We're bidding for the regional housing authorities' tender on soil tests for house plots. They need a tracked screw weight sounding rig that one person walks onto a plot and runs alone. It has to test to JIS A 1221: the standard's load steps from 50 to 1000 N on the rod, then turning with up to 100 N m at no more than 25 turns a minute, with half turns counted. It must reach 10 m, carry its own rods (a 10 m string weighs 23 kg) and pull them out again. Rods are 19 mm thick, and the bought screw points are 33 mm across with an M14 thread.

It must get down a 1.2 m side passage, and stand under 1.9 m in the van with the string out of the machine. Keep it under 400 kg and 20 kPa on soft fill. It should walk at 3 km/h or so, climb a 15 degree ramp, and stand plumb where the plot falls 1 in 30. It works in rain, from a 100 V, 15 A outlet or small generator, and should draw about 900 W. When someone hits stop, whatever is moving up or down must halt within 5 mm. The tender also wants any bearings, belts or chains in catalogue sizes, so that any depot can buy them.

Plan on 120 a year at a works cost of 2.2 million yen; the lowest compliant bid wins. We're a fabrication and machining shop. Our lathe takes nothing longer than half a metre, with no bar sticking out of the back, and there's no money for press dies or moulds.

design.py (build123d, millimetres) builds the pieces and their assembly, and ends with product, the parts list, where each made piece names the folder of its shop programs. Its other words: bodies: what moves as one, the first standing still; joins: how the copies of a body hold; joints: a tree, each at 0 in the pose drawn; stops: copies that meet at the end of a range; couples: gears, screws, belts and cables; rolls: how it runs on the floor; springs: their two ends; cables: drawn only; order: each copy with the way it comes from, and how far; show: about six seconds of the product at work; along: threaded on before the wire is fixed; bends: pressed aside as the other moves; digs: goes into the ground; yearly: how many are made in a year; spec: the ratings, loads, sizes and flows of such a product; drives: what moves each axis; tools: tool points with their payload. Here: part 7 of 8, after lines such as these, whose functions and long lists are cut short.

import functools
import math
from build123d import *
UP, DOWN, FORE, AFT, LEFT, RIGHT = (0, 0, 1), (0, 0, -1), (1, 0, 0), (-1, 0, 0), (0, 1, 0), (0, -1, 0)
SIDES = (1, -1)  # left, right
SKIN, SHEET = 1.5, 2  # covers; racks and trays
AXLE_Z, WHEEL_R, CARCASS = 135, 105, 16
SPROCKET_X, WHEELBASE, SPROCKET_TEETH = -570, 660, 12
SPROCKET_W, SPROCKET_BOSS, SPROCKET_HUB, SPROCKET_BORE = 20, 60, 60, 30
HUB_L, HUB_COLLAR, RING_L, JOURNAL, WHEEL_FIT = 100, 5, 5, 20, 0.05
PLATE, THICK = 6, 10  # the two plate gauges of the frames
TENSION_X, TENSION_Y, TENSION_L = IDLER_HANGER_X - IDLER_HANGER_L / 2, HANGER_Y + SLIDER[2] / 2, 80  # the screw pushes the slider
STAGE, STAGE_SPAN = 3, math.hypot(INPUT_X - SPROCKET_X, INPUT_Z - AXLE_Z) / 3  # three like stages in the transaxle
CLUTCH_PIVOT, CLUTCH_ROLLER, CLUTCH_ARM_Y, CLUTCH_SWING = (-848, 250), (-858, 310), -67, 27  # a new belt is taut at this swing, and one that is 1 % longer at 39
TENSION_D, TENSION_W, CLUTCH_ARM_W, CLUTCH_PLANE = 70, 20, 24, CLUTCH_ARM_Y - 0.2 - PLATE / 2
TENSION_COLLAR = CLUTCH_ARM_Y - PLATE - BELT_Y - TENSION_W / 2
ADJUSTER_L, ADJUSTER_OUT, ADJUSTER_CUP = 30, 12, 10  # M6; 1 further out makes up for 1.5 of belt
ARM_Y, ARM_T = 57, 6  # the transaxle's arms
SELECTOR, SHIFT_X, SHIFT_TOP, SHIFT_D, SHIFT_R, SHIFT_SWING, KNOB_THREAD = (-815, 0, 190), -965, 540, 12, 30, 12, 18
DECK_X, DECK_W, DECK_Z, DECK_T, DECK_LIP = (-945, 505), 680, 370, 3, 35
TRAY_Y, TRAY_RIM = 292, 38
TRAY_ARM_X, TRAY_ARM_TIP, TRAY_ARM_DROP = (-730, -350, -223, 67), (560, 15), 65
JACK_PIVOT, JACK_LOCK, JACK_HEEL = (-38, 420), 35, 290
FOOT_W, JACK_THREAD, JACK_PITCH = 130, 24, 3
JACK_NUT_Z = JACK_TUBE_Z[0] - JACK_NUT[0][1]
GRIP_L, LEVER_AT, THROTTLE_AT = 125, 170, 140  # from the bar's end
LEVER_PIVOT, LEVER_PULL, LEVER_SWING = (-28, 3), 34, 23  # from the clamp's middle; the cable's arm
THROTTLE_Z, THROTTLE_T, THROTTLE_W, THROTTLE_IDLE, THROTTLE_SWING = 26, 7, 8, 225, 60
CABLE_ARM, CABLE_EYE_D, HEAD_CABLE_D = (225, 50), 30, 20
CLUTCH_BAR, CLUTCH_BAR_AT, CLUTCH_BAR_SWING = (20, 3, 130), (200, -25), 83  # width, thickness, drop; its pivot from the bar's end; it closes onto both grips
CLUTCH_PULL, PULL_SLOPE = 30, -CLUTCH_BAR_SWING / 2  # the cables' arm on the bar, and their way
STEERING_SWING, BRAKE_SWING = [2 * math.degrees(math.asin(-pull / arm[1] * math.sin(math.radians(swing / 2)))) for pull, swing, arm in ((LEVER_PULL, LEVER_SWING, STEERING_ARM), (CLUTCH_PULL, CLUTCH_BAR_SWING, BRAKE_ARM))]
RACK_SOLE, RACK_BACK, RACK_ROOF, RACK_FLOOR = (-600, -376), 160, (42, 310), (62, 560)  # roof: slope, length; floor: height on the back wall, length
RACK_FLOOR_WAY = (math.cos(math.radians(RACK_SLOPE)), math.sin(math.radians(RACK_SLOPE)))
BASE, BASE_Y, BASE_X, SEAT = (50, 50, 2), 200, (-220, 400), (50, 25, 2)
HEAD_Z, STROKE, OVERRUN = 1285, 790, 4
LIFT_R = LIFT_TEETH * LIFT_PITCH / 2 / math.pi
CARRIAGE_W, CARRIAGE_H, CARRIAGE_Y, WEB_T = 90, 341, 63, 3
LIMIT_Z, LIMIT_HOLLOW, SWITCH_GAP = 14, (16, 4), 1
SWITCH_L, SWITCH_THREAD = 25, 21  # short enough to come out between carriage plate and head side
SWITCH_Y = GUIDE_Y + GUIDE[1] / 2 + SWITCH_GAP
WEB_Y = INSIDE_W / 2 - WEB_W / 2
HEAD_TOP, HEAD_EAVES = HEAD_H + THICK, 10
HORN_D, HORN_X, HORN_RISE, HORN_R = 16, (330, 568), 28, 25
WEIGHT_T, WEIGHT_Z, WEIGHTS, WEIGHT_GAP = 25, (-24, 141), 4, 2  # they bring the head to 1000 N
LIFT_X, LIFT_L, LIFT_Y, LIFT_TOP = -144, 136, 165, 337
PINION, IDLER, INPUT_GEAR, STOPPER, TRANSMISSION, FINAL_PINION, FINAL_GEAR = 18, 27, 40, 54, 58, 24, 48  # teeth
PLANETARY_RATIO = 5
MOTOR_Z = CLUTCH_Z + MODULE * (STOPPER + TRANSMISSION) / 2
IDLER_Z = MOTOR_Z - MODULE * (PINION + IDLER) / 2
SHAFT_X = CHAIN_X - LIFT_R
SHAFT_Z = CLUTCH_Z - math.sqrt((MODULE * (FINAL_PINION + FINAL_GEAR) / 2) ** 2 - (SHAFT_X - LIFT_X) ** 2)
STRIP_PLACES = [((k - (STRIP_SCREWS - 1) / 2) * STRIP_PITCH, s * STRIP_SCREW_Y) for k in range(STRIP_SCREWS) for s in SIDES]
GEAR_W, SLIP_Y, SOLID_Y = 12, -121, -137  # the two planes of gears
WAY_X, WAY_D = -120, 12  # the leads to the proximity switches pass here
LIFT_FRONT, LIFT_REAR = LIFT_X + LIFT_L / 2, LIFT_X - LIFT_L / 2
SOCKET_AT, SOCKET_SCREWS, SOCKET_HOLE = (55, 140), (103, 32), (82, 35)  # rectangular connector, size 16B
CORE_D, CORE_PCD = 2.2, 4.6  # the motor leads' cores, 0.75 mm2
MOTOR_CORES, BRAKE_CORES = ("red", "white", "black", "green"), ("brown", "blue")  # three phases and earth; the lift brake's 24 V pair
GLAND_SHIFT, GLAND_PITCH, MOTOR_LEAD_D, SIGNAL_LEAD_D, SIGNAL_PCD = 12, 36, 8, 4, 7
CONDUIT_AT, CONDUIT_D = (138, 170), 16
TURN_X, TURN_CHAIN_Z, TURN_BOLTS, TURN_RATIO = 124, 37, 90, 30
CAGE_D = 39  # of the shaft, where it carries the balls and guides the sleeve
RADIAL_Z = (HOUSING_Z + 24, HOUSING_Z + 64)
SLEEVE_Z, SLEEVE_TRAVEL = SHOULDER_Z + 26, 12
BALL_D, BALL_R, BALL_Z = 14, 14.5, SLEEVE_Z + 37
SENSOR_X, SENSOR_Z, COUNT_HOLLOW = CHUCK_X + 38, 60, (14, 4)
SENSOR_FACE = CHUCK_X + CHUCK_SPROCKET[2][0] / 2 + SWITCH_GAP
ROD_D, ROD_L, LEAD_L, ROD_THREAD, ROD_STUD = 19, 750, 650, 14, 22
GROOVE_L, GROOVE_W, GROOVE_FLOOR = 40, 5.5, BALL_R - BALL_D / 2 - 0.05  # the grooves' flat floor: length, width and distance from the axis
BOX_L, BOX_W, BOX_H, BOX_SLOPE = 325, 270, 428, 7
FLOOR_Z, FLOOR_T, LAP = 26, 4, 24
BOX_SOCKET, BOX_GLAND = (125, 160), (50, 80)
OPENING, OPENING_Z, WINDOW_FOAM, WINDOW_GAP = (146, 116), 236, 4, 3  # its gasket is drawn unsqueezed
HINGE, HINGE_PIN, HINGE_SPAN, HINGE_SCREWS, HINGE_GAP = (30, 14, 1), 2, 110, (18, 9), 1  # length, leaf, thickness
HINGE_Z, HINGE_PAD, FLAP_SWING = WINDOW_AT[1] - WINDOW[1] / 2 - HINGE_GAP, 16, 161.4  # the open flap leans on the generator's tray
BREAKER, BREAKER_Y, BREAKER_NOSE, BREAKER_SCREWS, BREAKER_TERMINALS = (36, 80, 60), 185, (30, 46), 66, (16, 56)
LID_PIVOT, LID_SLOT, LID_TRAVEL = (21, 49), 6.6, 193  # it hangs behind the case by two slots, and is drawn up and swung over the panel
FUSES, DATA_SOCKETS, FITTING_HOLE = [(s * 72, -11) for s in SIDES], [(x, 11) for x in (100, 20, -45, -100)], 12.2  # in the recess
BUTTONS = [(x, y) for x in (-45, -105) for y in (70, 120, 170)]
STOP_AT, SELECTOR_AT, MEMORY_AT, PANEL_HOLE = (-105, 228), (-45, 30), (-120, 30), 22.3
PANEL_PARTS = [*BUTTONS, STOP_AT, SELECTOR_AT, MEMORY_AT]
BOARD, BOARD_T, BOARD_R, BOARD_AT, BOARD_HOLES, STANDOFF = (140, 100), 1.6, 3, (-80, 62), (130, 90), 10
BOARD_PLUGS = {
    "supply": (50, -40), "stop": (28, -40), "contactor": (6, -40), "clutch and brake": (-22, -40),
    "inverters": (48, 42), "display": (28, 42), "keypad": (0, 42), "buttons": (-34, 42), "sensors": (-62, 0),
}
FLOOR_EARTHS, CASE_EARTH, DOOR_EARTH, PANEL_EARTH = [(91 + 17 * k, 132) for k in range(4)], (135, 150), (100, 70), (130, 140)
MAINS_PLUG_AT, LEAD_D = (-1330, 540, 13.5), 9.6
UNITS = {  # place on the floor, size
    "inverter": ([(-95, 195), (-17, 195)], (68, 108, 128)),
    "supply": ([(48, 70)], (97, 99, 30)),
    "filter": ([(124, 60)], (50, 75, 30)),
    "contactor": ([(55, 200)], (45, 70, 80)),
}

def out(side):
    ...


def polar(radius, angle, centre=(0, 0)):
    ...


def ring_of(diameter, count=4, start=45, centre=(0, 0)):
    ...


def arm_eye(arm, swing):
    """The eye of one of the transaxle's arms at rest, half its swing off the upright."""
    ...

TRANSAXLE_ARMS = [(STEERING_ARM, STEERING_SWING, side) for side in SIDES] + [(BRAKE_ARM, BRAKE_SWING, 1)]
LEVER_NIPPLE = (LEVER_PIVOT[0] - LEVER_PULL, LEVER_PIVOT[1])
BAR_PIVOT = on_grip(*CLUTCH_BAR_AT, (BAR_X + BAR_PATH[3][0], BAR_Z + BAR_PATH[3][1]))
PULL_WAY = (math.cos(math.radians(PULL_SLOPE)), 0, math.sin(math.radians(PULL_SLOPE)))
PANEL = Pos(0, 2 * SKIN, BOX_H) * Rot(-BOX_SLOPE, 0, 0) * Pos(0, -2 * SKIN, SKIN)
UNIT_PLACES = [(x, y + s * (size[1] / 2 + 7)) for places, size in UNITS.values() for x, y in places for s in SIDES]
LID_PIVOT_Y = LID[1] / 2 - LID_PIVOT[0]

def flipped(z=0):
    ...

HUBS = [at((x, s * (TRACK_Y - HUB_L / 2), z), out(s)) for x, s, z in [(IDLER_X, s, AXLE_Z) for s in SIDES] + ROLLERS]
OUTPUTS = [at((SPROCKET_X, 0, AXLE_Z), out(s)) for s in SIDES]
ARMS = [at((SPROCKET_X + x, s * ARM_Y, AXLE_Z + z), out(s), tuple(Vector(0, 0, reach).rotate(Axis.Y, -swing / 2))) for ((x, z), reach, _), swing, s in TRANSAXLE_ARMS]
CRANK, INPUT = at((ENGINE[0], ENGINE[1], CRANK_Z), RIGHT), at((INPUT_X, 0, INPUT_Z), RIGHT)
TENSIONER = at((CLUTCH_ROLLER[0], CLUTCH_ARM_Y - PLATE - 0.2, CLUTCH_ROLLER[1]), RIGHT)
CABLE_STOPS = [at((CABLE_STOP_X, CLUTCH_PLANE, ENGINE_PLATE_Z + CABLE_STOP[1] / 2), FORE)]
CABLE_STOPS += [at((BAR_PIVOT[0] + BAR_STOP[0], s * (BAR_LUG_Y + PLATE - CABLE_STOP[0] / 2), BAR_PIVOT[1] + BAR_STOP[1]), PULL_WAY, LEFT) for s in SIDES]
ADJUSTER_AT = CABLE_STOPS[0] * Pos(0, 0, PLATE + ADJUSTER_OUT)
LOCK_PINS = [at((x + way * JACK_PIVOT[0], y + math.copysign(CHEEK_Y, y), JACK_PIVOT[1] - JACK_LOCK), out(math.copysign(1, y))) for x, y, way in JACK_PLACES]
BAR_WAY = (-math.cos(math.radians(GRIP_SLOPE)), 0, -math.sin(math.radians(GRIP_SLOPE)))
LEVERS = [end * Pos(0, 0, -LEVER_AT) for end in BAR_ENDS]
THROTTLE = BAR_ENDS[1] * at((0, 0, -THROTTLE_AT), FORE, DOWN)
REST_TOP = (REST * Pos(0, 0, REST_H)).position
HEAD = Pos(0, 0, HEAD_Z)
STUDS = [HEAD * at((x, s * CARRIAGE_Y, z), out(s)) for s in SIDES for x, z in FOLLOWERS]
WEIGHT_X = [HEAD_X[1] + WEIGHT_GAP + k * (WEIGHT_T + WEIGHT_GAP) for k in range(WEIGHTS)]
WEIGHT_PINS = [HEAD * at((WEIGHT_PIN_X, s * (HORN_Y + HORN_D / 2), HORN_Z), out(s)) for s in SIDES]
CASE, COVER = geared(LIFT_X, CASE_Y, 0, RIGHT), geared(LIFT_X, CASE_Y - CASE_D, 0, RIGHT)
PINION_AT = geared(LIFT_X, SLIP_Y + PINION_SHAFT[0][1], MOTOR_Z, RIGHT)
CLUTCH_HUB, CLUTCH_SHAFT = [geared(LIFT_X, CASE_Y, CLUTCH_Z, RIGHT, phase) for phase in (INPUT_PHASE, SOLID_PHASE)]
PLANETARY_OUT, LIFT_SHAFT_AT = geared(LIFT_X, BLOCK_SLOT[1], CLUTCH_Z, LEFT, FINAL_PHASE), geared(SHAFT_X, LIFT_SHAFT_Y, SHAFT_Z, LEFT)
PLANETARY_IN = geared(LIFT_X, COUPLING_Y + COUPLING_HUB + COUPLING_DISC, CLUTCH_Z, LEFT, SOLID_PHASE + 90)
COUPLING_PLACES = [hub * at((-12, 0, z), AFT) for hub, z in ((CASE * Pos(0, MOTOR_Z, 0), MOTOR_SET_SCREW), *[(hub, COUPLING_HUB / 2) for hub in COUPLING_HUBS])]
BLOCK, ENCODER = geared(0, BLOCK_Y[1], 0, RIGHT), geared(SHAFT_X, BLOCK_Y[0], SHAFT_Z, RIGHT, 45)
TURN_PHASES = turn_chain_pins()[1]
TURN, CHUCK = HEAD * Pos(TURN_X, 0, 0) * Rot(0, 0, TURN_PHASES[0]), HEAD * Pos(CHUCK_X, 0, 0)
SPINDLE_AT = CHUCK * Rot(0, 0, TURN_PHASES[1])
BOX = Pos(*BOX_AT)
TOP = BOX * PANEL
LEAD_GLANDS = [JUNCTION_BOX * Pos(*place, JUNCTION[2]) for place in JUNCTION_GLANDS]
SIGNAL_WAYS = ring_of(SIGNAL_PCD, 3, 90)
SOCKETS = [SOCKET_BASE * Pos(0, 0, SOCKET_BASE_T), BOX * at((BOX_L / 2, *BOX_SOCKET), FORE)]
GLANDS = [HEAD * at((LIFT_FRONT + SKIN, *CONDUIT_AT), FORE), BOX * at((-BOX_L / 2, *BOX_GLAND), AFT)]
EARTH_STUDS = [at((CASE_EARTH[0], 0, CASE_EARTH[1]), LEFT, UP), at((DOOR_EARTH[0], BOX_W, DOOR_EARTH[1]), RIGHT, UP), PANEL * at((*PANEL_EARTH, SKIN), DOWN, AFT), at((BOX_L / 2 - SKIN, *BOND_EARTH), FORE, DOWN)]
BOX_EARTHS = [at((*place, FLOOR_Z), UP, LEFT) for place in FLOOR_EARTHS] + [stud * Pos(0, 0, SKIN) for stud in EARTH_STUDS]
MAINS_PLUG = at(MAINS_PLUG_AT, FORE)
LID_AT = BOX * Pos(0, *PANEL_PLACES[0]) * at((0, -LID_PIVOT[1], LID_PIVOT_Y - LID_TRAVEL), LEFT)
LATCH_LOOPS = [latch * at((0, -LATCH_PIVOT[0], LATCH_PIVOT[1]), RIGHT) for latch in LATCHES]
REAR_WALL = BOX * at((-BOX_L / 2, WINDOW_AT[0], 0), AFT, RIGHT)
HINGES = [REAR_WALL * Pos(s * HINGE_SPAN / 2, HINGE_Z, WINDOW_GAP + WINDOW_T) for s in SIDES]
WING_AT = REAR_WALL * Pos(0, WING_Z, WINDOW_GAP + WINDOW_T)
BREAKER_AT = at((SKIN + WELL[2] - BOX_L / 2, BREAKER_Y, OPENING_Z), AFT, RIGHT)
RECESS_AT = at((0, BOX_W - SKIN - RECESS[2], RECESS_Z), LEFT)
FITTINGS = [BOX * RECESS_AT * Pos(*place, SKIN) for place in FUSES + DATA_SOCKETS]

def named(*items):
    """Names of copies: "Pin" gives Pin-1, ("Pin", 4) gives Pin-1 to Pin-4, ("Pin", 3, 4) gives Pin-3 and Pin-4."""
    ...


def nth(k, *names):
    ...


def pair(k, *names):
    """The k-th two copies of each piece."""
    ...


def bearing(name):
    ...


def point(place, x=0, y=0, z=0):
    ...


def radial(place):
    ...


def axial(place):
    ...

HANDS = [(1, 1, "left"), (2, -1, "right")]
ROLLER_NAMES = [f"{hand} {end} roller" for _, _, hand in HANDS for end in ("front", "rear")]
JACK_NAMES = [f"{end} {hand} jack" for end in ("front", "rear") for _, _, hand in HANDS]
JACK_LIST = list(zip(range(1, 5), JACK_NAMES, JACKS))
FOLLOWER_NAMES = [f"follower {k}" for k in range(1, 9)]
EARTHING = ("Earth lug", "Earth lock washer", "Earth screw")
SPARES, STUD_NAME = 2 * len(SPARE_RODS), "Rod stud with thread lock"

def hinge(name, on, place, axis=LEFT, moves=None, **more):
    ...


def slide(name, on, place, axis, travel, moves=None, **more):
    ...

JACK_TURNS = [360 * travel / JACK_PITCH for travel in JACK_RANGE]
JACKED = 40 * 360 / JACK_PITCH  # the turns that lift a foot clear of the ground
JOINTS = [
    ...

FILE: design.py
    hinge("clutch arm", "frame", (CLUTCH_PIVOT[0], CLUTCH_ARM_Y - PLATE / 2, CLUTCH_PIVOT[1]), range=[0, CLUTCH_SWING]),
    hinge("tension roller", "clutch arm", point(TENSIONER, z=TENSION_COLLAR + TENSION_W / 2)),
    hinge("shift lever", "frame", SELECTOR, FORE, range=[-SHIFT_SWING, SHIFT_SWING], holds_by=named("Selector", "Transaxle")),  # the transaxle's own detent
    *[hinge(f"{hand} steering lever", "frame", point(LEVERS[k - 1], LEVER_PIVOT[0], 0, LEVER_PIVOT[1]), range=[0, LEVER_SWING], holds_by="hand") for k, _, hand in HANDS],
    *[hinge(f"{hand} steering arm", "frame", point(ARMS[k - 1]), range=[STEERING_SWING, 0]) for k, _, hand in HANDS],
    hinge("brake arm", "frame", point(ARMS[2]), range=[0, BRAKE_SWING]),
    hinge("throttle", "frame", point(THROTTLE, z=THROTTLE_Z + THROTTLE_T / 2), axial(THROTTLE), range=[0, THROTTLE_SWING], holds_by=named("Throttle lever", "Throttle case")),
    *[slide(f"{name} pin", "frame", point(pin), axial(pin), [0, 35], loose=True) for name, pin in zip(JACK_NAMES, LOCK_PINS)],
    *[hinge(name, "frame", point(jack, JACK_PIVOT[0], 0, JACK_PIVOT[1]), tuple(-jack.y_axis.direction), range=[0, 90], after={f"{name} pin": 35, f"{name} foot": JACKED}) for _, name, jack in JACK_LIST],
    *[hinge(f"{name} nut", name, point(jack, z=JACK_NUT_Z), UP) for _, name, jack in JACK_LIST],
    # As on a scaffold's jack base the screw has no key: it is spun down by its foot, and the ground holds it while the nut takes up the load.
    *[hinge(f"{name} foot", f"{name} nut", point(jack, z=JACK_NUT_Z), UP, type="screw", pitch=JACK_PITCH, range=JACK_TURNS) for _, name, jack in JACK_LIST],
    slide("lift", "frame", point(HEAD, z=CARRIAGE_H / 2), UP, [-STROKE, OVERRUN], "head"),
    *[hinge(name, "head", point(stud, z=-7)) for name, stud in zip(FOLLOWER_NAMES, STUDS)],
    *[slide(f"{hand} weight pin", "head", point(WEIGHT_PINS[k - 1]), out(s), [0, 35], loose=True) for k, s, hand in HANDS],
    hinge("lift shaft", "head", point(HEAD, SHAFT_X, 0, SHAFT_Z)),
    hinge("final pinion", "head", point(PLANETARY_OUT)),
    hinge("clutch shaft", "head", point(CLUTCH_SHAFT)),
    hinge("clutch hub", "head", point(CLUTCH_HUB)),
    hinge("idler gear", "head", point(HEAD, LIFT_X, SLIP_Y - GEAR_W / 2, IDLER_Z)),
    hinge("lift rotor", "head", point(CASE, y=MOTOR_Z)),
    hinge("chuck", "head", point(CHUCK, z=RADIAL_Z[0]), UP, "spindle"),
    hinge("rotation rotor", "head", point(TURN, z=HEAD_TOP), UP),
    slide("sleeve", "spindle", point(CHUCK, z=BALL_Z), UP, [-SLEEVE_TRAVEL, 0]),
    slide("rod float", "spindle", point(CHUCK, z=BALL_Z), UP, [0, GROOVE_L], "rod string", holds_by="load"),  # the string hangs on the balls, and rises in its grooves when the point stands on the ground
    hinge("lid", "frame", point(LID_AT, 0, LID_PIVOT_Y, LID_PIVOT[1]), UP, type="turn-slide", about=list(AFT), range={"slide": [0, LID_TRAVEL], "turn": [0, 90 + BOX_SLOPE]}, after={"lid.slide": LID_TRAVEL}, holds_by=named("Lid friction washer", "Controller lid")),
    *[hinge(f"latch loop {k}", "frame", point(loop), radial(loop), slack=True) for k, loop in enumerate(LATCH_LOOPS, 1)],
    hinge("flap", "frame", point(HINGES[0], z=HINGE_PIN / 2 + HINGE[2]), RIGHT, range=[0, FLAP_SWING], after={"flap latch": 90}, holds_by="hand"),
    hinge("flap latch", "flap", point(WING_AT), AFT, range=[0, 90], holds_by=named("Latch wing", "Flap latch")),
]


def stop(joint, where, *between):
    return {"joint": joint, "at": where, "between": list(between)}


STOPS = [
    stop("lift", -STROKE, "Carriage plate-1", "Buffer-1"), stop("lift", OVERRUN, "Carriage top-1", "Mast top plate-1"),
    stop("sleeve", 0, "Chuck sleeve-1", "Chuck collar-1"), stop("sleeve", -SLEEVE_TRAVEL, "Chuck sleeve-1", "Chuck shaft-1"),
    *[stop("rod float", where, "Rod-1", "Chuck ball-1") for where in (0, GROOVE_L)],
    *[stop("lid.slide", where, "Controller lid-1", "Lid pivot screw-1") for where in (0, LID_TRAVEL)], stop("lid.turn", 90 + BOX_SLOPE, "Controller lid-1", "Lid latch-1"),
    stop("flap", 0, "Controller window-1", "Window gasket-1"), stop("flap", FLAP_SWING, "Latch wing-1", "Generator tray-1"), *[stop("flap latch", where, "Latch wing-1", "Flap latch-1") for where in (0, 90)],
    *[stop("shift lever", s * SHIFT_SWING, "Shift lever-1", "Shift gate-1") for s in SIDES],
    stop("clutch bar", 0, "Clutch bar-1", "Cable stop-2"), stop("clutch bar", CLUTCH_BAR_SWING, "Clutch bar-1", "Grip-1"), stop("clutch arm", 0, "Clutch arm-1", "Engine bearer-1"),
    *[stop("throttle", where, "Throttle lever-1", "Throttle case-1") for where in (0, THROTTLE_SWING)],
    *[stop(f"{hand} steering lever", 0, *nth(k, "Steering lever", "Lever bracket")) for k, _, hand in HANDS],
    *[stop(f"{hand} steering lever", LEVER_SWING, *nth(k, "Steering lever", "Grip")) for k, _, hand in HANDS],
    *[stop(name, 0, f"Jack blade-{k}", f"Beam cap-{k}") for k, name, _ in JACK_LIST],
    *[stop(name, 90, f"Jack blade-{k}", "Deck-1") for k, name, _ in JACK_LIST],
    *[stop(f"{name} foot", where, *nth(k, piece, "Jack nut")) for k, name, _ in JACK_LIST for where, piece in zip(JACK_TURNS, ("Jack stop washer", "Jack screw"))],
]


def couple(follows, drive, between, **more):
    return {"follows": follows, "drive": drive, "between": between, **more}


COUPLES = [
    # The transaxle stands in second gear (3.7 km/h; first gives 1.5) with both steering clutches in; the shift lever and the steering arms change no ratio here
    couple("countershaft 1", "left track", named("Countershaft", "Output shaft"), ratio=-STAGE, unit=True),
    couple("right track", "countershaft 1", ["Output shaft-2", "Countershaft-1"], ratio=-1 / STAGE, unit=True),
    couple("countershaft 2", "countershaft 1", ["Countershaft-2", "Countershaft-1"], ratio=-STAGE, unit=True),
    couple("input shaft", "countershaft 2", ["Input shaft-1", "Countershaft-2"], ratio=-STAGE, unit=True),
    couple("crankshaft", "input shaft", named("Engine pulley", "Transaxle pulley"), belt="Drive belt-1"),  # the belt drives only while the clutch bar is held
    *[couple(f"{hand} idler", f"{hand} track", [f"Idler wheel-{2 * k}", f"Track sprocket-{k}"], belt=f"Track-{k}") for k, _, hand in HANDS],
    *[couple(f"{hand} {end} roller", f"{hand} track", [f"Roller wheel-{5 * k - 4 + 2 * j}", f"Track sprocket-{k}"], belt=f"Track-{k}") for k, _, hand in HANDS for j, end in enumerate(("front", "rear"))],
    {"follows": "clutch arm", "drive": "clutch bar", "ratio": CLUTCH_SWING / CLUTCH_BAR_SWING, "cable": True},  # the arm takes the first 12 of the cable's 40, and the spring the rest; here they share it evenly
    {"follows": "brake arm", "drive": "clutch bar", "ratio": BRAKE_SWING / CLUTCH_BAR_SWING, "cable": True},
    *[{"follows": f"{hand} steering arm", "drive": f"{hand} steering lever", "ratio": STEERING_SWING / LEVER_SWING, "cable": True} for _, _, hand in HANDS],
    couple("lift shaft", "lift", named("Lift sprocket", "Lift chain"), ratio=math.degrees(1 / LIFT_R)),
    couple("final pinion", "lift shaft", named("Final pinion", "Final gear"), ratio=-FINAL_GEAR / FINAL_PINION),
    couple("clutch shaft", "final pinion", named("Planetary input", "Planetary output"), ratio=PLANETARY_RATIO, unit=True),
    couple("lift rotor", "clutch shaft", named("Stopper gear", "Transmission gear"), ratio=-TRANSMISSION / STOPPER),  # the one-way clutch is taken as locked, as in raising; in a test it overruns and the powder clutch carries the head
    couple("idler gear", "lift rotor", named("Idler gear", "Pinion shaft"), ratio=-PINION / IDLER),
    couple("clutch hub", "idler gear", named("Input gear", "Idler gear"), ratio=-IDLER / INPUT_GEAR),
    couple("rotation rotor", "chuck", named("Motor sprocket", "Chuck sprocket"), belt="Rotation chain-1"),  # the one-way clutch is taken as locked; it lets a sinking point turn the rod ahead of the motor
]

DRIVES = [
    {"joint": "left track", "by": named("Engine", "Crankshaft"), "rated": 200, "peak": 280, "speed": 490, "brake": True},  # for both tracks
    {"joint": "lift", "by": named("Lift motor", "Lift motor shaft"), "rated": 2800, "peak": 3400, "speed": 105, "brake": True},  # the inverter's torque limit sets the peak; the powder clutch alone holds 1800 N; the inverter caps lowering at 80 mm/s
    {"joint": "chuck", "by": named("Rotation motor", "Rotation motor shaft"), "rated": 100, "peak": 140, "speed": 150},  # the inverter's torque limit sets the peak, also when the point jams
]


def put(copies_, way=None, travel=60, **more):
    return {"put": copies_, **({"from": [round(value, 5) for value in way], "travel": travel} if way else {}), **more}


def along(copies_, *moves, **more):
    return {"put": copies_, "path": [list(move) for move in moves], **more}


def built(name, steps, way, travel):
    """A group that is built aside and then put in."""
    return [{"group": name, "steps": steps}, put([f"@{name}"], way, travel)]


def keyed(name, shaft, keys, place, way, travel):
    return built(name, [put(shaft), put(keys, radial(place), 20)], way, travel)


def wheel_steps(k, wheel, first):
    """Two wheels are pressed onto hub k, then two bearings into it with the spacer between them, and the seals."""
    back, way = tuple(-Vector(axial(HUBS[k - 1]))), axial(HUBS[k - 1])
    return [
        put(nth(k, "Wheel hub")), put(nth(first, wheel), back, 30), put(nth(first + 1, wheel), way, 30),
        put(nth(2 * k - 1, *bearing("Wheel bearing")), back, 30), put(nth(k, "Hub spacer"), way, HUB_L), put(nth(2 * k, *bearing("Wheel bearing")), way, 30),
        put(nth(2 * k - 1, "Wheel seal"), back, 15), put(nth(2 * k, "Wheel seal"), way, 15)]


def bolted(k, way, washer_name="Axle washer", bolt_name="Axle bolt with thread lock"):
    return [put(nth(k, washer_name), way, 15), put(nth(k, bolt_name), way, 30)]


def running_gear(k, s, hand):
    way, back = out(s), out(-s)
    bogie = [put(nth(2 * k - 1, "Bogie plate")), put(nth(2 * k - 1, "Bogie bush"), back, 20)]
    for j in (2 * k - 1, 2 * k):
        bogie += [put(nth(j, "Roller axle"), way), put(nth(2 * j - 1, "Roller bolt with thread lock"), back, 30), put(nth(2 * j + 3, "Axle ring"), way, 120)]
        bogie += [*built(ROLLER_NAMES[j - 1], wheel_steps(j + 2, "Roller wheel", 2 * j - 1), way, 120), put(nth(2 * j + 4, "Axle ring"), way, 20)]
    bogie += [put(nth(2 * k, "Bogie plate"), way, 15), put(nth(2 * k, "Bogie bush"), way, 20), put([f"Roller bolt with thread lock-{4 * k - j}" for j in (0, 2)], way, 30)]
    return [
        put(nth(k, "Track sprocket key"), radial(OUTPUTS[k - 1]), 20), put(nth(k, "Track sprocket"), way, SPROCKET_HUB + 10), *bolted(k, way),
        *built(f"{hand} idler axle", [put(nth(k, "Idler axle")), put(nth(k, "Idler slider"), back)], way, 70), put(nth(k, "Slider washer"), back, 40),
        put(nth(k, "Bogie axle"), way, 45), put([f"Axle nut-{k}", f"Axle nut-{k + 2}"], back, 30),
        *built(f"{hand} tensioner", [put(nth(k, "Tension screw")), put(nth(k, "Tension nut"), FORE, TENSION_L)], AFT, 60),
        put(nth(2 * k - 1, "Axle ring"), way, 120), *built(f"{hand} idler", wheel_steps(k, "Idler wheel", 2 * k - 1), way, 120), put(nth(2 * k, "Axle ring"), way, 20), *bolted(k + 2, way),
        *built(f"{hand} bogie", bogie, way, 140), *bolted(k + 4, way),
        put(nth(k, "Track"), in_place="wound"),  # the endless track is levered on with the idler slid back
    ]


def jack_steps(k, name, jack):
    across, outward = tuple(jack.y_axis.direction), radial(jack)
    steps = [put(nth(k, "Jack screw")), put(nth(k, "Jack foot"), DOWN, 20)]
    steps += built(f"{name} nut", [put(nth(k, "Jack nut")), *[put(nth(2 * k - j, "Tommy pin"), tuple(Vector(across) * s), 20) for j, s in zip((1, 0), SIDES)]], UP, 140)
    steps += bolted(k, UP, "Jack stop washer", "Jack stop screw")
    steps += [*built(f"{name} tube", [put(nth(k, "Jack tube")), put(nth(k, "Jack blade"), tuple(-Vector(outward)), 20), put(nth(k, "Jack boss"), outward, 20)], UP, 120)]
    steps += [put(nth(k, "Jack retaining screw with thread lock"), outward, 15), put(nth(k, "Jack cap"), UP, 15), put(nth(k, "Jack bush"), across, 20)]
    return [*built(name, steps, outward, 130), put(nth(k, "Jack pivot bolt"), tuple(-Vector(across)), 40), put(nth(k, "Jack pivot nut"), across, 18), put(nth(k, "Jack lock pin"), axial(LOCK_PINS[k - 1]), 32)]


def connector_steps(k, way):
    return [put(nth(k, "Cable socket", "Cable plug"), way, 25), put(named(("Socket screw", 4 * k - 3, 4 * k)), way, 95), put(nth(k, "Cable gland"), axial(GLANDS[k - 1]), 20), put(nth(k, "Gland nut"), tuple(-Vector(axial(GLANDS[k - 1]))), 15)]


CARRIER_STEPS = [
    put(named("Frame rail")), put(named(("Frame tie", 2)), RIGHT), put(nth(2, "Frame rail"), RIGHT), put(named(("Rail sleeve", 4)), UP, 70),
    put(named(("Engine bearer", 2), ("Frame post", 4)), UP), put(named("Shift gate"), AFT), put(named("Clutch lug"), RIGHT, 100), put(named(("Post pad", 4), "Engine plate", ("Guard pad", 2), "Cable stop"), UP),
    put(named("Rear loop", ("Guard pad", 3, 4)), DOWN), *[put(nth(k, *names), out(s)) for k, s, _ in HANDS for names in (("Idler hanger", "Bogie hanger"), ("Tension lug", "Slider guide"))],
    *built("transaxle", [
        put(named("Transaxle", ("Output shaft", 2), ("Countershaft", 2), "Input shaft", "Selector", ("Steering arm", 2), "Brake arm")), put(named("Input key"), radial(INPUT), 20), put(named("Transaxle pulley"), RIGHT), put(nth(2, "Pulley set screw"), UP, 70),
        put(named("Shift lever"), AFT, 60), put(named("Shift pin"), UP, 25)], DOWN, 420),
    put(named(("Transaxle washer", 4)), DOWN, 40), put(named(("Transaxle bolt", 4)), DOWN, 100), put(named(("Transaxle nut", 4)), UP, 20),
    *[step for hand in HANDS for step in running_gear(*hand)],
    *built("engine", [
        put(named("Engine", "Engine silencer", "Engine shroud", "Engine tank", "Crankshaft")), put(named("Engine key"), radial(CRANK), 20), put(named("Engine pulley"), RIGHT), put(named("Pulley set screw"), UP, 40)], UP, 120),
    put(named(("Engine bolt with thread lock", 4)), UP, 28), put(named("Drive belt"), in_place="wound"),  # the slack belt is slipped over the pulleys
    put(named("Clutch pivot washer"), RIGHT, 20), *built("clutch arm", [put(named("Clutch arm")), put(named("Tension stud", "Tension roller"), RIGHT, 20), put(named("Tension stud nut"), LEFT, 15)], RIGHT, 100),
    put(named("Clutch pivot screw"), RIGHT, 20), put(named("Clutch spring"), LEFT, 20), put(named("Cable spring"), in_place="threaded"),
    *built("cable adjuster", [put(named("Cable adjuster")), put(named("Adjuster lock nut"), AFT, 30)], FORE, 25),
    put(named("Belt guard"), RIGHT, 80), put(named(("Belt guard screw with thread lock", 2)), UP, 20),
    put(named("Pulley guard"), DOWN, 160), put(named(("Belt guard screw with thread lock", 3, 4)), DOWN, 20),
    put(named("Shift knob"), UP, 30),
]
DECK_STEPS = [
    {"group": "deck", "steps": [
        put(named("Deck")), put(named(("Deck beam", 2)), DOWN), put(named(("Deck joist", 2)), DOWN), put(named(("Beam sleeve", 4), ("Beam cap", 4), ("Handlebar pad", 2), ("Tray arm", len(TRAY_ARM_X))), DOWN),
        put(named(("Base seat", 2), "Deck handle", ("Jack cheek", 8)), UP), put(named(("Seat sleeve", 4)), UP),
        *[put([f"Lashing ear-{k}", f"Lashing ear-{k + 2}"], out(s)) for k, s, _ in HANDS], put(named(("Ear gusset", 4)), UP),
        *built("handlebars", [
            put(named("Handle panel")), put(named(("Handlebar", 2)), DOWN), put(named(("Handlebar foot", 2), ("Clutch bar lug", 2)), DOWN), put(named(("Cable stop", 2, 3)), PULL_WAY),
            put(named("Clutch bar"), BAR_WAY), *[put(nth(k, "Clutch bar screw"), out(-s), 20) for k, s, _ in HANDS],
            *[put(nth(k, "Lever bracket", "Steering lever"), BAR_WAY, LEVER_AT + 50) for k in (1, 2)], put(named("Throttle case", "Throttle lever"), BAR_WAY, THROTTLE_AT + 30), put(named(("Grip", 2)), BAR_WAY, GRIP_L + 5),
            *built("mast rest", [put(named("Rest foot")), put(named("Rest post"), UP), put(named("Rest rung"), RIGHT, 20), put(nth(2, "Rest post"), RIGHT, 20), put(named("Rest top"), UP), put(named("Rest tab", "Cable grommet"), UP)], UP, 30),
            put(named(("Rest bolt", 2)), UP, 25), put(named(("Rest nut", 2)), DOWN, 20)], UP, 60),
        *[along(pair(k, "Handlebar bolt with thread lock"), (0, 0, 27), (0, s * 60, 0)) for k, s, _ in HANDS],
        *built("rack", [
            put(named("Rack side")), *[put(named(name), RIGHT, 20) for name in ("Rack sole", "Rack roof", "Rack floor", "Rack keeper", "Rack chute", "Bin floor", "Bin front")], put(nth(2, "Rack side"), RIGHT, 20)], UP, 60),
        put(named(("Rack screw", 4)), DOWN, 70)]},
    put(["@deck"], UP, 400), put(named(("Deck bolt", 4)), UP, 75),
    put(named("Controller tray", "Generator tray"), UP), put(named(("Tray screw", 8)), UP, 50), put(named(("Tray nut", 8)), DOWN, 20),
    *[step for jack in JACK_LIST for step in jack_steps(*jack)],
]
SUNK = {f"Chuck ball-{k + 1}": [*polar((CAGE_D - BALL_D) / 2 - BALL_R, TURN_PHASES[1] + 120 * k), 0] for k in range(3)}  # greased, and pushed in flush while the sleeve goes on
CHUCK_STEPS = [
    put(named("Chuck housing")),
    *built("chuck shaft", [  # the bare shaft stands on its top end on the anvil, and a tube presses each tight ring on by its own face
        put(named("Chuck shaft")), put(nth(2, "Thrust bearing runner"), DOWN, 170), put(nth(2, "Thrust bearing seat"), DOWN, 170), put(named("Chuck cap"), DOWN, 170),
        put(nth(2, *bearing("Chuck bearing")), DOWN, 170), put(named("Bearing spacer"), DOWN, 170), put(named(*bearing("Chuck bearing")), DOWN, 170)], UP, 170),
    put(named(("Cap screw", 4)), UP, 35), put(named("Thrust bearing seat", "Thrust bearing runner"), DOWN, 80),
    put(named("Chuck seal"), UP, 110), put(named("Sleeve spring"), UP, 110),
    *[put(nth(k + 1, "Chuck ball"), (*polar(1, TURN_PHASES[1] + 120 * k), 0), 20) for k in range(3)],
    put(named("Chuck sleeve"), UP, 100, aside=SUNK), put(named("Chuck collar"), UP, 45), put(named(("Collar pin", 2)), tuple(SPINDLE_AT.y_axis.direction), 45), put(named("Collar ring"), UP, 45),
]
HEAD_STEPS = [
    put(named("Rear plate")), put(named(("Carriage plate", 2)), FORE), put(named(("Cross plate", 1)), FORE),
    *[step for k, s, _ in HANDS for step in (put(pair(k, "Carriage web") + nth(k, "Lift seat"), out(s)), put(nth(k, "Head side"), out(s)))],
    put(nth(2, "Cross plate"), FORE), put(named("Carriage top", "Head plate"), UP), put(named("Sensor tab"), DOWN, 90), put(named(("Head handle", 2)), UP), *[put(nth(k, "Weight horn"), out(s)) for k, s, _ in HANDS],
    *[step for k, s, _ in HANDS for step in (
        put(pair(k, "Guide pad"), out(-s), 40), *[put(nth(j, "Follower stud", "Follower roller"), out(-s), 30) for j in range(4 * k - 3, 4 * k + 1)])],
    put(nth(3, "Cable bush"), FORE, 15),
    *built("chuck", CHUCK_STEPS, UP, 90), put(named(("Housing screw", 4)), DOWN, 90),
    put(named("Chuck key"), radial(SPINDLE_AT), 15), put(named("Chuck sprocket"), DOWN, 90), put(named("Chuck nut"), DOWN, 40),
    put(nth(3, "Proximity switch"), FORE, 40), put(nth(3, "Switch nut"), FORE, 20),
    {"group": "rotation motor", "steps": [put(named("Rotation motor", "Rotation motor shaft")), put(named("Freewheel key"), radial(TURN), 20)]},
    along(["@rotation motor"], (0, 0, 5), (8, 0, 0), (0, 0, 60)), put(named(("Rotation motor screw", 4)), DOWN, 90),
    *built("motor sprocket", [put(named("Motor sprocket")), put(named(*bearing("Rotation freewheel")), UP, 25), put(named("Motor sprocket bush"), DOWN, 25)], DOWN, 80), *bolted(1, DOWN, "Freewheel washer", "Freewheel screw with thread lock"),
    put(named("Rotation chain"), in_place="wound"),  # laid round the sprockets and closed with its connecting link
    put(named("Chain guard"), DOWN, 20), put(named(("Chain guard screw", 4)), DOWN, 20),
]
RETAINED = ("Retaining washer", "Retaining screw with thread lock")
GEAR_CASE_STEPS = [
    put(named("Gear case")), put(named("Idler pin", ("Cover dowel", 2)), RIGHT),
    *built("lift motor", [
        put(named("Lift motor", "Lift motor shaft")), *keyed("pinion shaft", named("Pinion shaft"), named("Coupling key"), PINION_AT, RIGHT, 40), put(named("Coupling set screw"), AFT, 20)], LEFT, 70),
    *built("powder clutch", [
        put(named("Powder clutch", "Powder clutch hub", "Powder clutch shaft")), put(named("Hub key"), radial(CLUTCH_HUB), 20), put(named("Transmission key", "Oldham key"), radial(CLUTCH_SHAFT), 20)], LEFT, 70),
    put(named(("Flange screw", 8)), RIGHT), put(named("Input gear"), RIGHT),  # gears with a press fit are warmed and slid on
    *built("idler gear", [put(named("Idler gear")), put(nth(3, *bearing("Gear bearing")), RIGHT, 20)], RIGHT, 60), *bolted(1, RIGHT, *RETAINED),
    put(named("Transmission gear"), RIGHT, 40), *built("stopper gear", [put(named("Stopper gear")), put(named(*bearing("Lift freewheel")), RIGHT, 20)], RIGHT, 40),
    *[put(nth(k, *bearing("Gear bearing")), RIGHT, 20) for k in (1, 2)],
    *built("gear cover", [
        put(named("Gear cover")), put(named("Grease hatch", "Cover rail"), RIGHT, 20),
        put(named(("Hatch screw", 2)), RIGHT, 20), put(named(("Cover rail screw", 2)), LEFT, 25)], RIGHT, 20),
    put(named(("Gear cover screw", 4)), RIGHT, 30),
]
BLOCK_STEPS = [
    put(named("Sprocket block")), *built("planetary gearbox", [
        put(named("Planetary case", "Planetary input", "Planetary output")), put(named("Final pinion key"), radial(PLANETARY_OUT), 20), put(nth(2, "Oldham key"), radial(PLANETARY_IN), 20),
        put(named(("Oldham hub", 2), "Oldham disc"), RIGHT, 20), put(nth(3, "Coupling set screw"), axial(COUPLING_PLACES[2]), 20)], RIGHT, 100),
    put(named(("Planetary screw", 4)), LEFT, 35),
    put(named(*bearing("Shaft bearing")), LEFT, 70), put(named("Lift sprocket"), FORE, 90),
    *keyed("lift shaft", named("Lift shaft"), named("Lift sprocket key"), LIFT_SHAFT_AT, LEFT, 100), put(named("Sprocket set screw"), FORE, 30),
    put(nth(2, *bearing("Shaft bearing")), LEFT, 45), *bolted(2, LEFT, *RETAINED), *bolted(3, LEFT, *RETAINED),
    put(named("Final gear key"), FORE, 20), put(named("Final gear"), LEFT, 35), *bolted(1, LEFT, "Final gear washer", "Final gear screw with thread lock"),
    put(named("Final pinion"), LEFT, 45), put(named("Final pinion washer"), LEFT, 15), put(nth(4, RETAINED[1]), LEFT, 30), put(named("Gear guard"), LEFT, 85), put(named(("Gear guard screw", 2)), LEFT, 35),
    put(named("Encoder", "Encoder hub"), RIGHT, 35), put(named(("Encoder screw", 2)), RIGHT, 35), put(named("Encoder set screw"), radial(ENCODER), 20),
]

LIFT_STEPS = [
    put(named("Lift base")), *[put(named(name), UP, 15) for name in EARTHING], *built("sprocket block", BLOCK_STEPS, UP, 40), put(named(("Block screw", 4)), DOWN, 35),
    *built("gear case", GEAR_CASE_STEPS, RIGHT, 330), put(named(("Gear case screw", 4)), DOWN, 30), put(nth(2, "Coupling set screw"), axial(COUPLING_PLACES[1]), 60),
    *built("lift cover", [
        put(named("Lift cover")), put(named("Guard rail"), LEFT), put(named(("Clinch nut", 2)), FORE, 15), put(named(("Clinch nut", 21, 24)), RIGHT, 15),
        *built("lift ledge", [put(named("Lift ledge")), put(named(("Clinch nut", 3, 4)), FORE, 40)], FORE, 40), put(named(("Ledge screw", 2)), AFT, 20),
        put(named("Socket gasket"), AFT, 15), put(named("Socket base"), AFT, 15), put(named(("Junction screw", 2)), FORE, 20), put(named("Junction gasket"), FORE, 15),
        *built("junction box", [put(named("Junction box")), put(named(("Motor lead gland", 2), ("Signal lead gland", 2)), FORE, 20)], FORE, 20), put(named(("Junction screw", 3, 6)), AFT, 40),
        *connector_steps(1, AFT)], LEFT, 280),
    put(named(("Lift cover screw", 3)), AFT, 20), put(named(("Lift cover screw", 4, 5)), LEFT, 20), *built("fan hood", [put(named("Fan hood")), put(named("Hood end"), LEFT)], UP, 160), put(named(("Hood screw", 2)), AFT, 20),
    *built("side hatch", [put(named("Side hatch")), put(named("Hatch knob"), LEFT, 20), put(named("Hatch knob screw"), RIGHT, 20)], LEFT, 30), put(named(("Side hatch screw", 4)), LEFT, 20),
]
TESTER_STEPS = [
    put(named("Base tube")), put(named(("Base cross tube", 2), "Base front bar"), RIGHT), put(nth(2, "Base tube"), RIGHT), put(named("Rod guide", ("Base sleeve", 4), ("Mast sleeve", 4)), UP),
    *built("mast", [
        put(named("Column")), put(named("Anchor plate"), DOWN, 70), put(nth(2, "Anchor plate"), UP, 70), put(named("Mast foot"), DOWN), put(named("Column cap"), UP), put(named("Left guide rail"), LEFT), put(named("Right guide rail"), RIGHT),
        put(named("Chain strip", ("Chain anchor", 2)), AFT), put(named(("Chain strip screw", len(STRIP_PLACES)), ("Anchor screw", 4)), AFT, 35),
        put(named("Lift chain"), AFT), put(named(("Connecting link", 2)), RIGHT, 35), put(named(("Link plate", 2)), LEFT, 20), put(named(("Link clip", 2)), LEFT, 20), put(named(("Buffer", 2)), UP, 20)], UP, 60),
    put(named(("Mast bolt", 4)), UP, 90), put(named(("Mast nut", 4)), DOWN, 30),
    *built("head", HEAD_STEPS, UP, 400),
    *[put(named(("Follower nut", 4 * k - 3, 4 * k)), out(s), 45) for k, s, _ in HANDS],  # each stud is turned until its roller lies on the rail, and held while its nut is locked
    *[along(nth(k, name), (0, s * reach, 0), (0, 0, -40)) for k, s, _ in HANDS for name, reach in (("Proximity switch", 14), ("Switch nut", 18))],
    {"group": "lift unit", "steps": LIFT_STEPS}, along(["@lift unit"], (-20, 0, 0), (0, 0, 12), (-130, 0, 0)), put(named(("Lift base screw", 4), ("Cable bush", 2)), DOWN, 90),
    along(named("Rear strip"), (-3, 0, 0), (0, 0, -80)), put(named(("Rear strip screw", 2)), AFT),
    *built("mast top", [
        put(named("Mast top plate")), put(named(("Mast top leg", 2)), UP), put(named("Crossbar"), UP), *[put(nth(k, "Crossbar cap"), out(s)) for k, s, _ in HANDS]], UP, 30),
    put(named(("Mast top screw", 2)), UP, 65),
]
PANEL_UP, PANEL_DOWN = axial(TOP), axial(TOP * flipped())


def earthed(k):
    """A stud is pressed through the sheet, and takes lug, lock washer and nut."""
    inward, lug = axial(EARTH_STUDS[k - 1]), k + 2 + len(FLOOR_EARTHS)
    return [put(nth(k, "Earth stud"), tuple(-Vector(inward)), 15), *[put([name], inward, 15) for name in (*nth(lug, *EARTHING[:2]), f"Earth nut-{k}")]]


CONTROLLER_STEPS = [
    put(named("Controller case")), put(named("Breaker well"), FORE, 20), put(named(("Hinge pad", 2)), AFT, 15), *earthed(1), *earthed(4),
    *[step for k, s, _ in HANDS for step in (put(nth(k, "Controller handle"), (s, 0, 0)), put(pair(k, "Handle washer"), (-s, 0, 0), 15), put(pair(k, "Handle screw"), (-s, 0, 0), 20))],
    put(named(("Clinch nut", 5, 10), ("Clinch nut", 13, 14)), AFT, 15), put(named(("Clinch nut", 11, 12), ("Clinch nut", 15, 16)), FORE, 15),
    *[step for k, s, _ in HANDS for step in (put(nth(k, "Lid latch", "Latch loop"), (s, 0, 0), 15), put(pair(k + 5, "Case screw"), (s, 0, 0), 20))],
    *connector_steps(2, FORE), put(named("Vent filter"), FORE, 20), put(named("Window gasket"), AFT, 15), put(named("Earth leakage breaker"), FORE, 30), put(named(("Breaker screw", 2)), AFT, 45),
    {"group": "flap", "steps": [
        put(named("Controller window")), *[put(nth(k, "Flap hinge", "Flap hinge leaf"), AFT, 15) for k in (1, 2)], put(named(("Hinge screw", 5, 8)), AFT, 15), put(named(("Hinge nut", 4)), FORE, 15),
        put(named("Flap latch", "Latch wing"), AFT, 20), *[put(named(name), FORE, 15) for name in ("Flap latch nut", "Latch cam", "Latch cam screw")]]},
    along(["@flap"], (0, 0, -7), (-30, 0, 0), turn={"at": point(REAR_WALL, 0, OPENING_Z + OPENING[1] / 2, -SKIN), "axis": list(LEFT), "angle": 3}), put(named(("Hinge screw", 4)), AFT, 15),
    *built("chassis", [
        put(named("Controller floor")), put(named(("Inverter", 2), "Power supply", "Mains filter", "Contactor", ("Board standoff", 4)), UP, 30),
        put(named(("Unit screw", len(UNIT_PLACES))), UP, 140), *[put(named((name, 3, 2 + len(FLOOR_EARTHS))), UP, 15) for name in EARTHING], put(named("Control board"), UP, 20), put(named(("Board screw", 4)), UP, 20)], LEFT, 290),
    put(named(("Case screw", 1, 2)), FORE, 15), put(named(("Case screw", 3, 4)), AFT, 15),
    *built("door", [
        put(named("Controller door")), put(named("Door recess"), RIGHT), *earthed(2), put(named(("Clinch nut", 17, 18)), AFT, 15), put(named(("Clinch nut", 19, 20)), FORE, 15),
        put(named(("Fuse holder", len(FUSES)), ("Data socket", len(DATA_SOCKETS)), ("Pocket standoff", 4)), LEFT), put(named(("Recess nut", len(FITTINGS)), ("Pocket screw", 4)), RIGHT, 35),
        put(named("Door pocket"), LEFT, 30), put(named(("Pocket screw", 5, 8)), LEFT, 15)], LEFT, 70),
    put(named(("Case screw", 5, 6)), FORE, 15), put(named(("Case screw", 7, 8)), AFT, 15),
    *built("control panel", [
        put(named("Control panel")), *earthed(3), put(named("Panel gasket", "Display gasket"), PANEL_DOWN, 30), put(named("Display"), PANEL_DOWN, 30),
        put(named(("Display screw", 4), "Keypad", ("Push button", len(BUTTONS)), "Emergency stop button", "Control switch", "Memory socket"), PANEL_UP, 50),
        put(named(("Button nut", len(PANEL_PARTS))), PANEL_DOWN, 50)], UP, 60),
    *[put(nth(k, "Lid friction washer"), (s, 0, 0), 15) for k, s, _ in HANDS],
    *built("lid", [put(named("Controller lid")), *[put(nth(k, "Lid keeper"), (s, 0, 0), 15) for k, s, _ in HANDS]], RIGHT, 40),
    *[put([f"Case screw-{8 + k}", f"Lid pivot screw-{k}"], (s, 0, 0), 20) for k, s, _ in HANDS],
]
RACK_WAY = (RACK_FLOOR_WAY[0], 0, RACK_FLOOR_WAY[1])
RELEASED = {"Chuck sleeve-1": [0, 0, -SLEEVE_TRAVEL], **{f"Chuck ball-{k + 1}": [*polar((ROD_D + BALL_D) / 2 + 0.1 - BALL_R, TURN_PHASES[1] + 120 * k), 0] for k in range(3)}}
ORDER = [
    *CARRIER_STEPS, *DECK_STEPS,
    *built("tool box", [put(named("Tool box")), *[put(nth(k, "Tool box end"), out(s)) for k, s, _ in HANDS]], UP, 150), put(named("Rod fork"), UP, 120),
    {"group": "tester", "steps": TESTER_STEPS}, along(["@tester"], (0, 0, 5), (60, 0, 0), (0, 0, 600)), put(named(("Base clamp bolt", 4)), UP, 100),
    *[along([f"Base clamp nut-{k}", f"Base clamp nut-{k + 2}"], (0, 0, -70), (0, s * 200, 0)) for k, s, _ in HANDS],
    *[step for k, x in enumerate(WEIGHT_X, 1) for step in (
        {"group": f"trim weight {k}", "steps": [put(nth(k, "Trim weight")), *[put(nth(2 * k - 2 + j, "Weight handle"), out(s)) for j, s, _ in HANDS]]},
        along([f"@trim weight {k}"], (0, 0, 3), (HORN_X[1] - 4 - WEIGHT_T - x, 0, 0), (50, 0, 50), (60, 0, 0)))],
    *[put(nth(k, "Weight pin"), out(s), 35) for k, s, _ in HANDS],
    *built("controller", CONTROLLER_STEPS, UP, 100), put(named("Mains plug"), UP, 40), *[put(nth(2, name), UP, 15) for name in EARTHING],
    put(named("Rod"), UP, 800, aside=RELEASED), *[put([name], UP, 40) for name in (f"{STUD_NAME}-2", "Rod-2", f"{STUD_NAME}-3")],
    *built("lead rod", [put(named("Lead rod")), put(named("Screw point"), DOWN, 30), put(named(STUD_NAME), UP, 30)], DOWN, 30),
    *[step for k in range(3, 3 + SPARES, 2) for step in built(f"spare rods {k // 2}", [put(nth(k, "Rod")), *[put([name], RACK_WAY, 30) for name in (f"{STUD_NAME}-{k + 1}", f"Rod-{k + 1}", f"{STUD_NAME}-{k + 2}")]], RACK_WAY, RACK_FLOOR[1] + 20)],
]


def cable(d, *stations, finish="black rubber"):
    """A cable through (body, point) stations; a third value fixes its direction there."""
    places = [Vector(station[1]) for station in stations]
    through = []
    for k, (body, place, *way) in enumerate(stations):
        heading = Vector(way[0]) if way else places[min(k + 1, len(places) - 1)] - places[max(k - 1, 0)]
        through.append([body, [round(value, 1) for value in place], [round(value, 3) for value in heading.normalized()]])
    return {"d": d, "finish": finish, "through": through}


def routed(body, radius, *places):
    """The stations of a cable that runs straight from place to place, and round each corner at this radius."""
    places = [Vector(place) for place in places]
    ways = [(b - a).normalized() for a, b in zip(places, places[1:])]
    stations = [(places[0], ways[0])]
    for corner, before, after in zip(places[1:], ways, ways[1:]):
        half = math.radians(before.get_angle(after)) / 2
        back, crest = radius * math.tan(half), (after - before).normalized() * (radius / math.cos(half) - radius)
        stations += [(corner - before * back, before), *[(corner + crest, before + after)] * (half > 0.4), (corner + after * back, after)]
    return [(body, tuple(place), tuple(way)) for place, way in [*stations, (places[-1], ways[-1])]]


def on_head(radius, *places):
    return routed("head", radius, *[point(HEAD, *place) for place in places])


def in_gland(k, way=(0, 0)):
    """Where a lead enters one of the glands from inside the junction box."""
    return point(HEAD.inverse() * LEAD_GLANDS[k], *way, -10)


def from_socket(y, z, depth, end):
    """From the back of the head's socket, and at this depth across the junction box."""
    return (point(SOCKETS[0], z=-12)[0], y, z), (LIFT_REAR + depth, y, z), (LIFT_REAR + depth, *end[1:])


def cores(k, y, z, colours):
    """The cores of a motor's lead, from the socket as far as the sheath."""
    gland = Vector(in_gland(k))
    across = Vector(0, gland.Y - y, gland.Z - z).normalized()
    ends = [(dy, dz, tuple(gland + (0, dy, dz))) for dy, dz in ring_of(CORE_PCD, len(colours))]
    return [cable(CORE_D, *on_head(BEND * CORE_D, *from_socket(y + dy, z + dz, 10 - dy * across.Y - dz * across.Z, end), end), finish=f"{colour} plastic") for (dy, dz, end), colour in zip(ends, colours)]


def in_head(d, inside, x, *places, **finish):
    """A lead that leaves its gland straight, as far as x."""
    return cable(d, *on_head(BEND * d, *inside, (x, *inside[-1][1:]), *places), **finish)


def to_switch(side):
    y = side * (SWITCH_Y + SWITCH_L)
    return (-60, y + side * 14, LIMIT_Z), (0, y + side * 14, LIMIT_Z), (0, y, LIMIT_Z)


def at_breaker(side):
    return point(BREAKER_AT, BREAKER_TERMINALS[0] / 2, side * BREAKER_TERMINALS[1] / 2, -BREAKER[2] - 3), FORE


def in_recess(place, depth, x=0):
    return point(RECESS_AT, place[0] + x, place[1], SKIN - depth), RIGHT


def terminal(name, side, screw=0, k=0):
    places, (width, length, height) = UNITS[name]
    return (places[k][0] + (screw - 1.5) * width / 4.5, places[k][1] + side * (length / 2 - 7), FLOOR_Z + height - 7), UP


def on_board(plug):
    return (BOARD_AT[0] + BOARD_PLUGS[plug][0], BOARD_AT[1] + BOARD_PLUGS[plug][1], FLOOR_Z + STANDOFF + BOARD_T), UP


def in_socket(y):
    return (BOX_L / 2 - 12, BOX_SOCKET[0] + y, BOX_SOCKET[1]), AFT


def at_lug(k):
    return point(BOX_EARTHS[k], 11, 0, 2), radial(BOX_EARTHS[k])


def from_bar(k):
    """The first stations of a Bowden cable on the clutch bar: its nipple and its stop."""
    sheath = point(CABLE_STOPS[k], z=PLATE)
    return [("clutch bar", (BAR_PIVOT[0], sheath[1], BAR_PIVOT[1] - CLUTCH_PULL), PULL_WAY), ("frame", sheath, PULL_WAY)]


def from_lever(k, body):
    """The same on a steering lever."""
    way = tuple(-Vector(BAR_WAY))
    return [(body, point(LEVERS[k - 1], LEVER_NIPPLE[0], 0, LEVER_NIPPLE[1]), way), ("frame", point(LEVERS[k - 1], LEVER_NIPPLE[0], 0, -36), way)]


def to_arm(k, body):
    """The last stations of a Bowden cable on the transaxle: its sheath ends in the lug, and its wire in the arm's eye."""
    arm, swing, side = TRANSAXLE_ARMS[k - 1]
    x, z = arm_eye(arm, swing)
    return [(on, (SPROCKET_X + place, side * ARM_Y, AXLE_Z + z), FORE) for on, place in (("frame", arm[2] - 40), ("frame", arm[2]), (body, x))]


def under_panel(place, depth):
    return point(PANEL, *place, -depth), PANEL_DOWN


def in_box(d, start, end, height=0, finish="grey plastic", over=()):
    """A lead between two terminals in the controller; from an upright terminal it goes to this height."""
    first, last = [Vector(place) + Vector(way) * (abs(height - place[2]) if height and abs(way[2]) > 0.9 else 2 * BEND * d) for place, way in (start, end)]
    return cable(d, *routed("frame", BEND * d, *[point(BOX, *place) for place in (start[0], first, *over, last, end[0])]), finish=finish)


def on_frame(*places):
    return [("frame", place) for place in places]


BEND = 3.5  # radius, in diameters
CABLE_EYE = (REST_TOP.X + CABLE_ARM[0], CABLE_ARM[1], REST_TOP.Z + PLATE / 2)
DECK_CABLE = ((BASE_Y + BASE[0] / 2 + TRAY_Y) / 2, DECK_Z + HEAD_CABLE_D / 2 + 1)  # between base and tray, clear of the flap
CLUTCH_CABLE = [*from_bar(2), *on_frame((-930, -165, 625), (-800, -150, 570), (-650, -110, 480), (-590, -80, 340)), *[("frame", point(ADJUSTER_AT, z=z), AFT) for z in (ADJUSTER_CUP + 5, 2)]]
CONDUIT_WAY = on_head(BEND * CONDUIT_D, (LIFT_FRONT + SKIN + 24, *CONDUIT_AT), (-20, *CONDUIT_AT), (60, 138, 118), (TURN_X, 78, 118), (TURN_X, 78, HEAD_TOP + 95))
CABLES = [
    cable(HEAD_CABLE_D, ("head", point(SOCKETS[0], z=90), AFT), ("head", point(SOCKETS[0], z=125), AFT), ("head", point(HEAD, -445, SOCKET_AT[0], 85)), ("head", point(HEAD, -480, SOCKET_AT[0], -50)), ("frame", (-630, 50, 1085)), ("frame", CABLE_EYE, DOWN),
          *on_frame((-600, 140, 810)), *routed("frame", 90, (-450, 225, 740), (-330, DECK_CABLE[0], 640), (-280, *DECK_CABLE), (370, *DECK_CABLE), (370, *point(SOCKETS[1])[1:]), point(SOCKETS[1], z=90))),
    cable(LEAD_D, *routed("frame", BEND * LEAD_D, *[point(BOX, *place) for place in (at_breaker(1)[0], (25, *at_breaker(1)[0][1:]), (25, 125, 110), (-100, *BOX_GLAND))], point(GLANDS[1], z=40)),
          *on_frame((-390, 450, 450), (-430, 640, 420), (-520, 720, 120), (-800, 760, 6), (-1120, 590, 6)), ("frame", point(MAINS_PLUG, z=46), AFT)),
    *cores(0, 84, 148, MOTOR_CORES), *cores(1, 64, 148, MOTOR_CORES + BRAKE_CORES),
    cable(MOTOR_LEAD_D, *on_head(BEND * MOTOR_LEAD_D, in_gland(0), (-146, *in_gland(0)[1:]), (-100, *CONDUIT_AT), (LIFT_FRONT, *CONDUIT_AT)), *CONDUIT_WAY),
    cable(CONDUIT_D, *CONDUIT_WAY),  # the conduit round the rotation motor's lead
    in_head(MOTOR_LEAD_D, [in_gland(1)], -148, (-96, 88, 146), (-96, 130, 198), (-203, 125, 198), (-205, 62, 242), (-205, 30, 242)),  # it dips in front of its gland, so that water drips off
    in_head(4, from_socket(74, 128, 7, in_gland(2, SIGNAL_WAYS[1])), -141, (-141, 104, 102), (-205, 104, 102), (-205, -50, 102), (-205, -82, 135), (-189.5, -82, 135)),
    in_head(4, from_socket(80, 128, 3, in_gland(2, SIGNAL_WAYS[2])), -141, (-141, 116, 97), (-205, 116, 97), (-205, -43, 97), (SHAFT_X - 19, -43, SHAFT_Z)),
    in_head(3.5, from_socket(80, 138, 4, in_gland(2, SIGNAL_WAYS[0])), -132, (-132, 128, 92), (-205, 128, 92), (-205, -WEB_Y, 92), (WAY_X, -WEB_Y, 92), (WAY_X, -WEB_Y, LIMIT_Z), *to_switch(-1)),
    in_head(3.5, from_socket(58, 129, 12, in_gland(3, SIGNAL_WAYS[1])), WAY_X - 2, (WAY_X - 2, 93, LIMIT_Z), *to_switch(1)),
    in_head(3.5, from_socket(64, 138, 10, in_gland(3, SIGNAL_WAYS[0])), WAY_X + 2, (WAY_X + 2, WEB_Y, 46), (-50, 94, 46), (0, WEB_Y, SENSOR_Z), (372, WEB_Y, SENSOR_Z), (372, 0, SENSOR_Z), (SENSOR_FACE + SWITCH_L, 0, SENSOR_Z)),
    in_box(7, at_breaker(-1), terminal("filter", 1, 1)),
    in_box(7, terminal("filter", -1, 0), terminal("contactor", -1, 1), 135),
    in_box(3, terminal("filter", -1, 2), terminal("supply", -1, 3), 85),
    in_box(3, terminal("filter", -1, 3), in_recess(FUSES[0], 28, 2)),
    in_box(3, terminal("supply", -1, 2), in_recess(FUSES[0], 28, -2)),
    *[in_box(7, terminal("contactor", 1, k), terminal("inverter", 1, 1, k), 205 - 15 * k) for k in (0, 1)],
    *[in_box(7, terminal("inverter", -1, 3, k), in_socket(22 - 14 * k), 225 - 20 * k) for k in (0, 1)],
    in_box(3, terminal("inverter", -1, 0, 0), terminal("inverter", -1, 0, 1), 185),
    in_box(3, on_board("inverters"), terminal("inverter", -1, 1, 1), 170),
    in_box(3, terminal("supply", -1, 0), in_recess(FUSES[1], 28, 2)),
    in_box(3, in_recess(FUSES[1], 28, -2), under_panel((SELECTOR_AT[0] + 4, SELECTOR_AT[1]), 42 - SKIN), 335),
    in_box(4, on_board("display"), in_recess(DATA_SOCKETS[0], 10, 3)),
    *[in_box(4, in_recess(a, 10, -3), in_recess(b, 10, 3)) for a, b in zip(DATA_SOCKETS, DATA_SOCKETS[1:])],
    in_box(4, on_board("supply"), under_panel((SELECTOR_AT[0] - 4, SELECTOR_AT[1]), 42 - SKIN)),
    in_box(4, terminal("supply", -1, 1), on_board("supply"), 85),
    in_box(4, on_board("contactor"), terminal("contactor", -1, 3), 145),
    in_box(5, on_board("clutch and brake"), in_socket(-12), 180),
    in_box(5, on_board("sensors"), in_socket(-26), 195),
